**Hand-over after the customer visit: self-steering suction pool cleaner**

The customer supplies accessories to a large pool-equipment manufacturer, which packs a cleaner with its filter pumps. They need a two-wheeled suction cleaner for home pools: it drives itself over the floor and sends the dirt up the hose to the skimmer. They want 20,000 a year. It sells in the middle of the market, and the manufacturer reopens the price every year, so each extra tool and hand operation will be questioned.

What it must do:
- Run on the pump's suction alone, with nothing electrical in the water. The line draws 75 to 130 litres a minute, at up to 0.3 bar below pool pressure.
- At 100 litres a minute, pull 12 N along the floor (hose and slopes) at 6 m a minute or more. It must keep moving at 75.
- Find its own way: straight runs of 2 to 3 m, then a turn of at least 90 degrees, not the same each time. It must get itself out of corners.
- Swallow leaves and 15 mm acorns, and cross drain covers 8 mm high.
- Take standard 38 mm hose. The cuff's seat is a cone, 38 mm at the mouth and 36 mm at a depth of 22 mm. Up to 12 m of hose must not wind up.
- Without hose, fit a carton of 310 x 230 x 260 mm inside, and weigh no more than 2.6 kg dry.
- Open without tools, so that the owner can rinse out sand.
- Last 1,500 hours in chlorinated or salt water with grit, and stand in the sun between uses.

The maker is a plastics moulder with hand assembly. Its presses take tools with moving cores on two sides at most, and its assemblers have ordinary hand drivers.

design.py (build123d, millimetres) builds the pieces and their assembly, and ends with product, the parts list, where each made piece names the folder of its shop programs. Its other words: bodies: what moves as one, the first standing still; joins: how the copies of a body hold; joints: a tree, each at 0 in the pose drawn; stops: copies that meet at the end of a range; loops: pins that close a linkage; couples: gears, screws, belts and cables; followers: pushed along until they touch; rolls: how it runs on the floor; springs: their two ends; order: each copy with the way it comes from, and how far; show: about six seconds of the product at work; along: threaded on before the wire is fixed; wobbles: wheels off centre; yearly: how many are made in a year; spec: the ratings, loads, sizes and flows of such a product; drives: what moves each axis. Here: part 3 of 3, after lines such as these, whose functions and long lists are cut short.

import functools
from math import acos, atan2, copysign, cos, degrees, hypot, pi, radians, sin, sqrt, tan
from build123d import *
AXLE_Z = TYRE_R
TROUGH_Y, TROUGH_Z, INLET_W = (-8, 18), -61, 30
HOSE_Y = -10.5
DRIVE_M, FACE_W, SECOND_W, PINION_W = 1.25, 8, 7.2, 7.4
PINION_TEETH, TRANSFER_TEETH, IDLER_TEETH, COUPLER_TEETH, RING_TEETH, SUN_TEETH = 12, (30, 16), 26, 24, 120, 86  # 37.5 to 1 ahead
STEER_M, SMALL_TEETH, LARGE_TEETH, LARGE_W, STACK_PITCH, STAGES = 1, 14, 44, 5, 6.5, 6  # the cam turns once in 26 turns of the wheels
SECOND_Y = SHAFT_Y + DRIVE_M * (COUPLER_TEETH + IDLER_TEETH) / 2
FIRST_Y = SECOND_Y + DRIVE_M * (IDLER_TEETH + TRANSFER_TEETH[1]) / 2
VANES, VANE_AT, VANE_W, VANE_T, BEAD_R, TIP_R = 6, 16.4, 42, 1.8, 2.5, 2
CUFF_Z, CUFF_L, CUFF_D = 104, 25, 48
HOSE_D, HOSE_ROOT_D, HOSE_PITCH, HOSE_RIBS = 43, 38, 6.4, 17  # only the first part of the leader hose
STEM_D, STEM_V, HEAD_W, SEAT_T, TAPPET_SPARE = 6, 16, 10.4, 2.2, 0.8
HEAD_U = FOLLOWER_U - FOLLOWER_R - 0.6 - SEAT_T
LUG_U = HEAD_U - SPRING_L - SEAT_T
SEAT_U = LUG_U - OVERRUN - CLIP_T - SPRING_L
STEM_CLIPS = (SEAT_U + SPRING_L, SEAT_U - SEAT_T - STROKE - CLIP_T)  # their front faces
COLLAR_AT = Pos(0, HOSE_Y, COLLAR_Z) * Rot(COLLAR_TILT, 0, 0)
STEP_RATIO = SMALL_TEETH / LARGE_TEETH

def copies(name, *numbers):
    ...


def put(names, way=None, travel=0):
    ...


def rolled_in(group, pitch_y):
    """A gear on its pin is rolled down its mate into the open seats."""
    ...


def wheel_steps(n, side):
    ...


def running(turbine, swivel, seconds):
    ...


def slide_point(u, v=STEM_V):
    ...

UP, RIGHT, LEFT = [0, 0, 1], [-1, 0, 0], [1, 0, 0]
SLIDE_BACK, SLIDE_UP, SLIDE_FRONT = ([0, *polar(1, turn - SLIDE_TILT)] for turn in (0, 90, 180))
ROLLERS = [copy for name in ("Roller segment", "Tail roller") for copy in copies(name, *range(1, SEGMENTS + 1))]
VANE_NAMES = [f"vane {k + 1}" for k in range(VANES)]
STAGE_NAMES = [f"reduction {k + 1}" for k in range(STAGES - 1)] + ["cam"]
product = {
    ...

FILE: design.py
    "couples": [
        {"follows": "transfer", "drive": "turbine", "ratio": PINION_TEETH / TRANSFER_TEETH[0], "between": ["Transfer gear-1", "Turbine hub-1"]},
        {"follows": "idler", "drive": "transfer", "ratio": TRANSFER_TEETH[1] / IDLER_TEETH, "between": ["Idler gear-1", "Transfer gear-1"]},
        {"follows": "right shaft", "drive": "idler", "ratio": IDLER_TEETH / COUPLER_TEETH, "between": ["Coupler gear-1", "Idler gear-1"]},
        {"follows": "right wheel", "drive": "right shaft", "ratio": PINION_TEETH / RING_TEETH, "between": ["Wheel-1", "Short shaft-1"]},
        {"follows": "left shaft", "drive": "right shaft", "ratio": 1, "between": ["Long shaft-1", "Coupler gear-1"]},
        # In a notch of the cam this pinion meets the sun gear instead, and the ratio is -12 / 86
        {"follows": "left wheel", "drive": "left shaft", "ratio": PINION_TEETH / RING_TEETH, "between": ["Wheel-2", "Long shaft-1"]},
        *[{"follows": name, "drive": (["turbine"] + STAGE_NAMES)[k], "ratio": STEP_RATIO, "between": [f"Reduction gear-{k + 1}", f"Reduction gear-{k}" if k else "Steering pinion-1"]} for k, name in enumerate(STAGE_NAMES)],
    ],
    "followers": [
        {"joint": "tappet", "between": ["Follower-1", "Cam-1"], "toward": 1},
        {"joint": "steering", "between": ["Slide-1", "Clip-7", "Chassis-1"], "toward": -1},
        # It is the water that opens a vane, as far as the chamber's wall or its stop in the hub
        *[{"joint": name, "between": [f"Vane-{k + 1}", "Chassis-1", "Turbine cover-1"], "toward": -1} for k, name in enumerate(VANE_NAMES)],
    ],
    "springs": [
        {"copy": "Spring-1", "from": ["chassis", slide_point(SEAT_U)], "to": ["tappet", slide_point(STEM_CLIPS[0])]},
        {"copy": "Spring-2", "from": ["steering", slide_point(LUG_U + SEAT_T)], "to": ["tappet", slide_point(HEAD_U)]},
    ],
    # The vanes sweep 65 cm3 a turn and leave 430 mm2 open. At 100 litres a minute the turbine stalls at 0.18 N m and runs free at 1540 rpm.
    # It is geared for its greatest power: 0.085 N m at 470 rpm, with the wheels at 12.5. Half of the chamber is the chassis's
    "drives": [{"joint": "turbine", "by": ["Turbine cover-1", "Turbine hub-1"], "rated": 0.085, "peak": 0.18, "speed": 2820}],
    # The wheels run true; it is each tyre's climbing lug that lifts them 5 mm once a turn
    "rolls": {"along": [0, -1, 0], "wheels": [["right wheel", "Tyre-1"], ["left wheel", "Tyre-2"]], "driven_by": "right wheel", "wobbles": True},
    "order": [
        # The inserts come in on the side cores of the chassis's mould.
        put("Chassis-1"), put("Insert-1", RIGHT, 20), put("Insert-2", LEFT, 20), {"put": ["Shaft bush-1"], "path": [[10, 0, 0], [0, 0, 40]]}, put("Shaft bush-2", RIGHT, 35),
        put(ROLLERS, [0, 0, -1], 50), put(copies("Rod", 2, 3), LEFT, 230), put(copies("Clip", 3, 4, 5, 6), [0, 0, -1], 40),
        # Every gear but the coupler is threaded on its shaft first, and is lowered with it into open seats, rolling into mesh.
        put("Coupler gear-1", UP, 40), put("Short shaft-1", RIGHT, 100),
        {"group": "idler", "steps": [put("Transfer pin-2"), put("Idler gear-1", RIGHT, 30)]}, rolled_in("@idler", SECOND_Y - DRIVE_M * IDLER_TEETH / 2),
        {"group": "transfer", "steps": [put("Transfer pin-1"), put("Transfer gear-1", RIGHT, 30)]}, rolled_in("@transfer", FIRST_Y - DRIVE_M * TRANSFER_TEETH[1] / 2),
        {"group": "stack", "steps": [put("Stack pin-1"), *[put(f"Reduction gear-{n}", LEFT, 55) for n in range(1, STAGES, 2)]]}, put("@stack", UP, 45),
        {"group": "rotor", "steps": [put("Turbine hub-1"), put("Steering pinion-1", LEFT, 15), put(copies("Vane", *range(1, VANES + 1)), LEFT, 65)]},
        {"group": "main shaft", "steps": [put("Rod-1"), put("Clip-1", UP, 15), put("@rotor", LEFT, 165), *[put(f"Reduction gear-{n}", LEFT, 70) for n in range(2, STAGES + 1, 2)], put("Cam-1", LEFT, 40)]},
        put("@main shaft", UP, 70), put("Rod bush-1", LEFT, 35), put("Clip-2", UP, 30),
        # Each spring is squeezed along the tappet's stem and caught by a clip, so the steering goes in as one closed unit.
        {"group": "tappet", "steps": [put("Tappet-1"), put("Follower-1", SLIDE_BACK, 15), put("Follower pin-1", LEFT, 20), put("Spring-2", SLIDE_FRONT, 55)]},
        {"group": "steering", "steps": [
            put("Slide-1"), put("Rocking bush-1", LEFT, 20), put("Bush keeper-1", LEFT, 15), put("@tappet", SLIDE_BACK, 60), put("Clip-7", SLIDE_UP, 15),
            put("Spring-1", SLIDE_FRONT, 35), put("Slide cap-1", SLIDE_FRONT, 90), put("Clip-8", SLIDE_UP, 15)]},
        put("@steering", UP, 70), put(copies("Screw", 12, 13), UP, 130), put("Long shaft-1", LEFT, 170), put("Shaft clip-1", UP, 40),
        put("Shaft retainer-1", UP, 50),
        {"group": "outlet", "steps": [put("Turbine cover-1"), put("Thrust washer-1", UP, 10), put("Swivel-1", UP, 10), put("Swivel ring-1", UP, 65)]},
        put("@outlet", UP, 50), put(copies("Screw", *range(7, 12)), UP, 130),
        *wheel_steps(1, -1), *wheel_steps(2, 1),
        {"group": "cover", "steps": [put("Top cover-1"), put("Handle cap-1", UP, 50), put(copies("Screw", 14, 15, 16), UP, 60), put("Collar-1", list(COLLAR_AT.z_axis.direction), 30)]},
        put("@cover", UP, 130), put("Latch-1", [0, -1, 0], 30), put("Latch-2", [0, 1, 0], 40), put("Hose-1", UP, 40),
    ],
    "show": [running(5600, 150, 2), running(8400, 220, 1.5), running(10400, 300, 3)],
    "spec": {
        "grams": 2300,
        # The pressure is a suction, below the pool's
        "flows": [{"of": "water", "bar": 0.3, "in": [0, 5, AXLE_Z + TROUGH_Z + 4], "out": [0, HOSE_Y, AXLE_Z + CUFF_Z + CUFF_L + HOSE_RIBS * HOSE_PITCH - 3]}],
    },
}
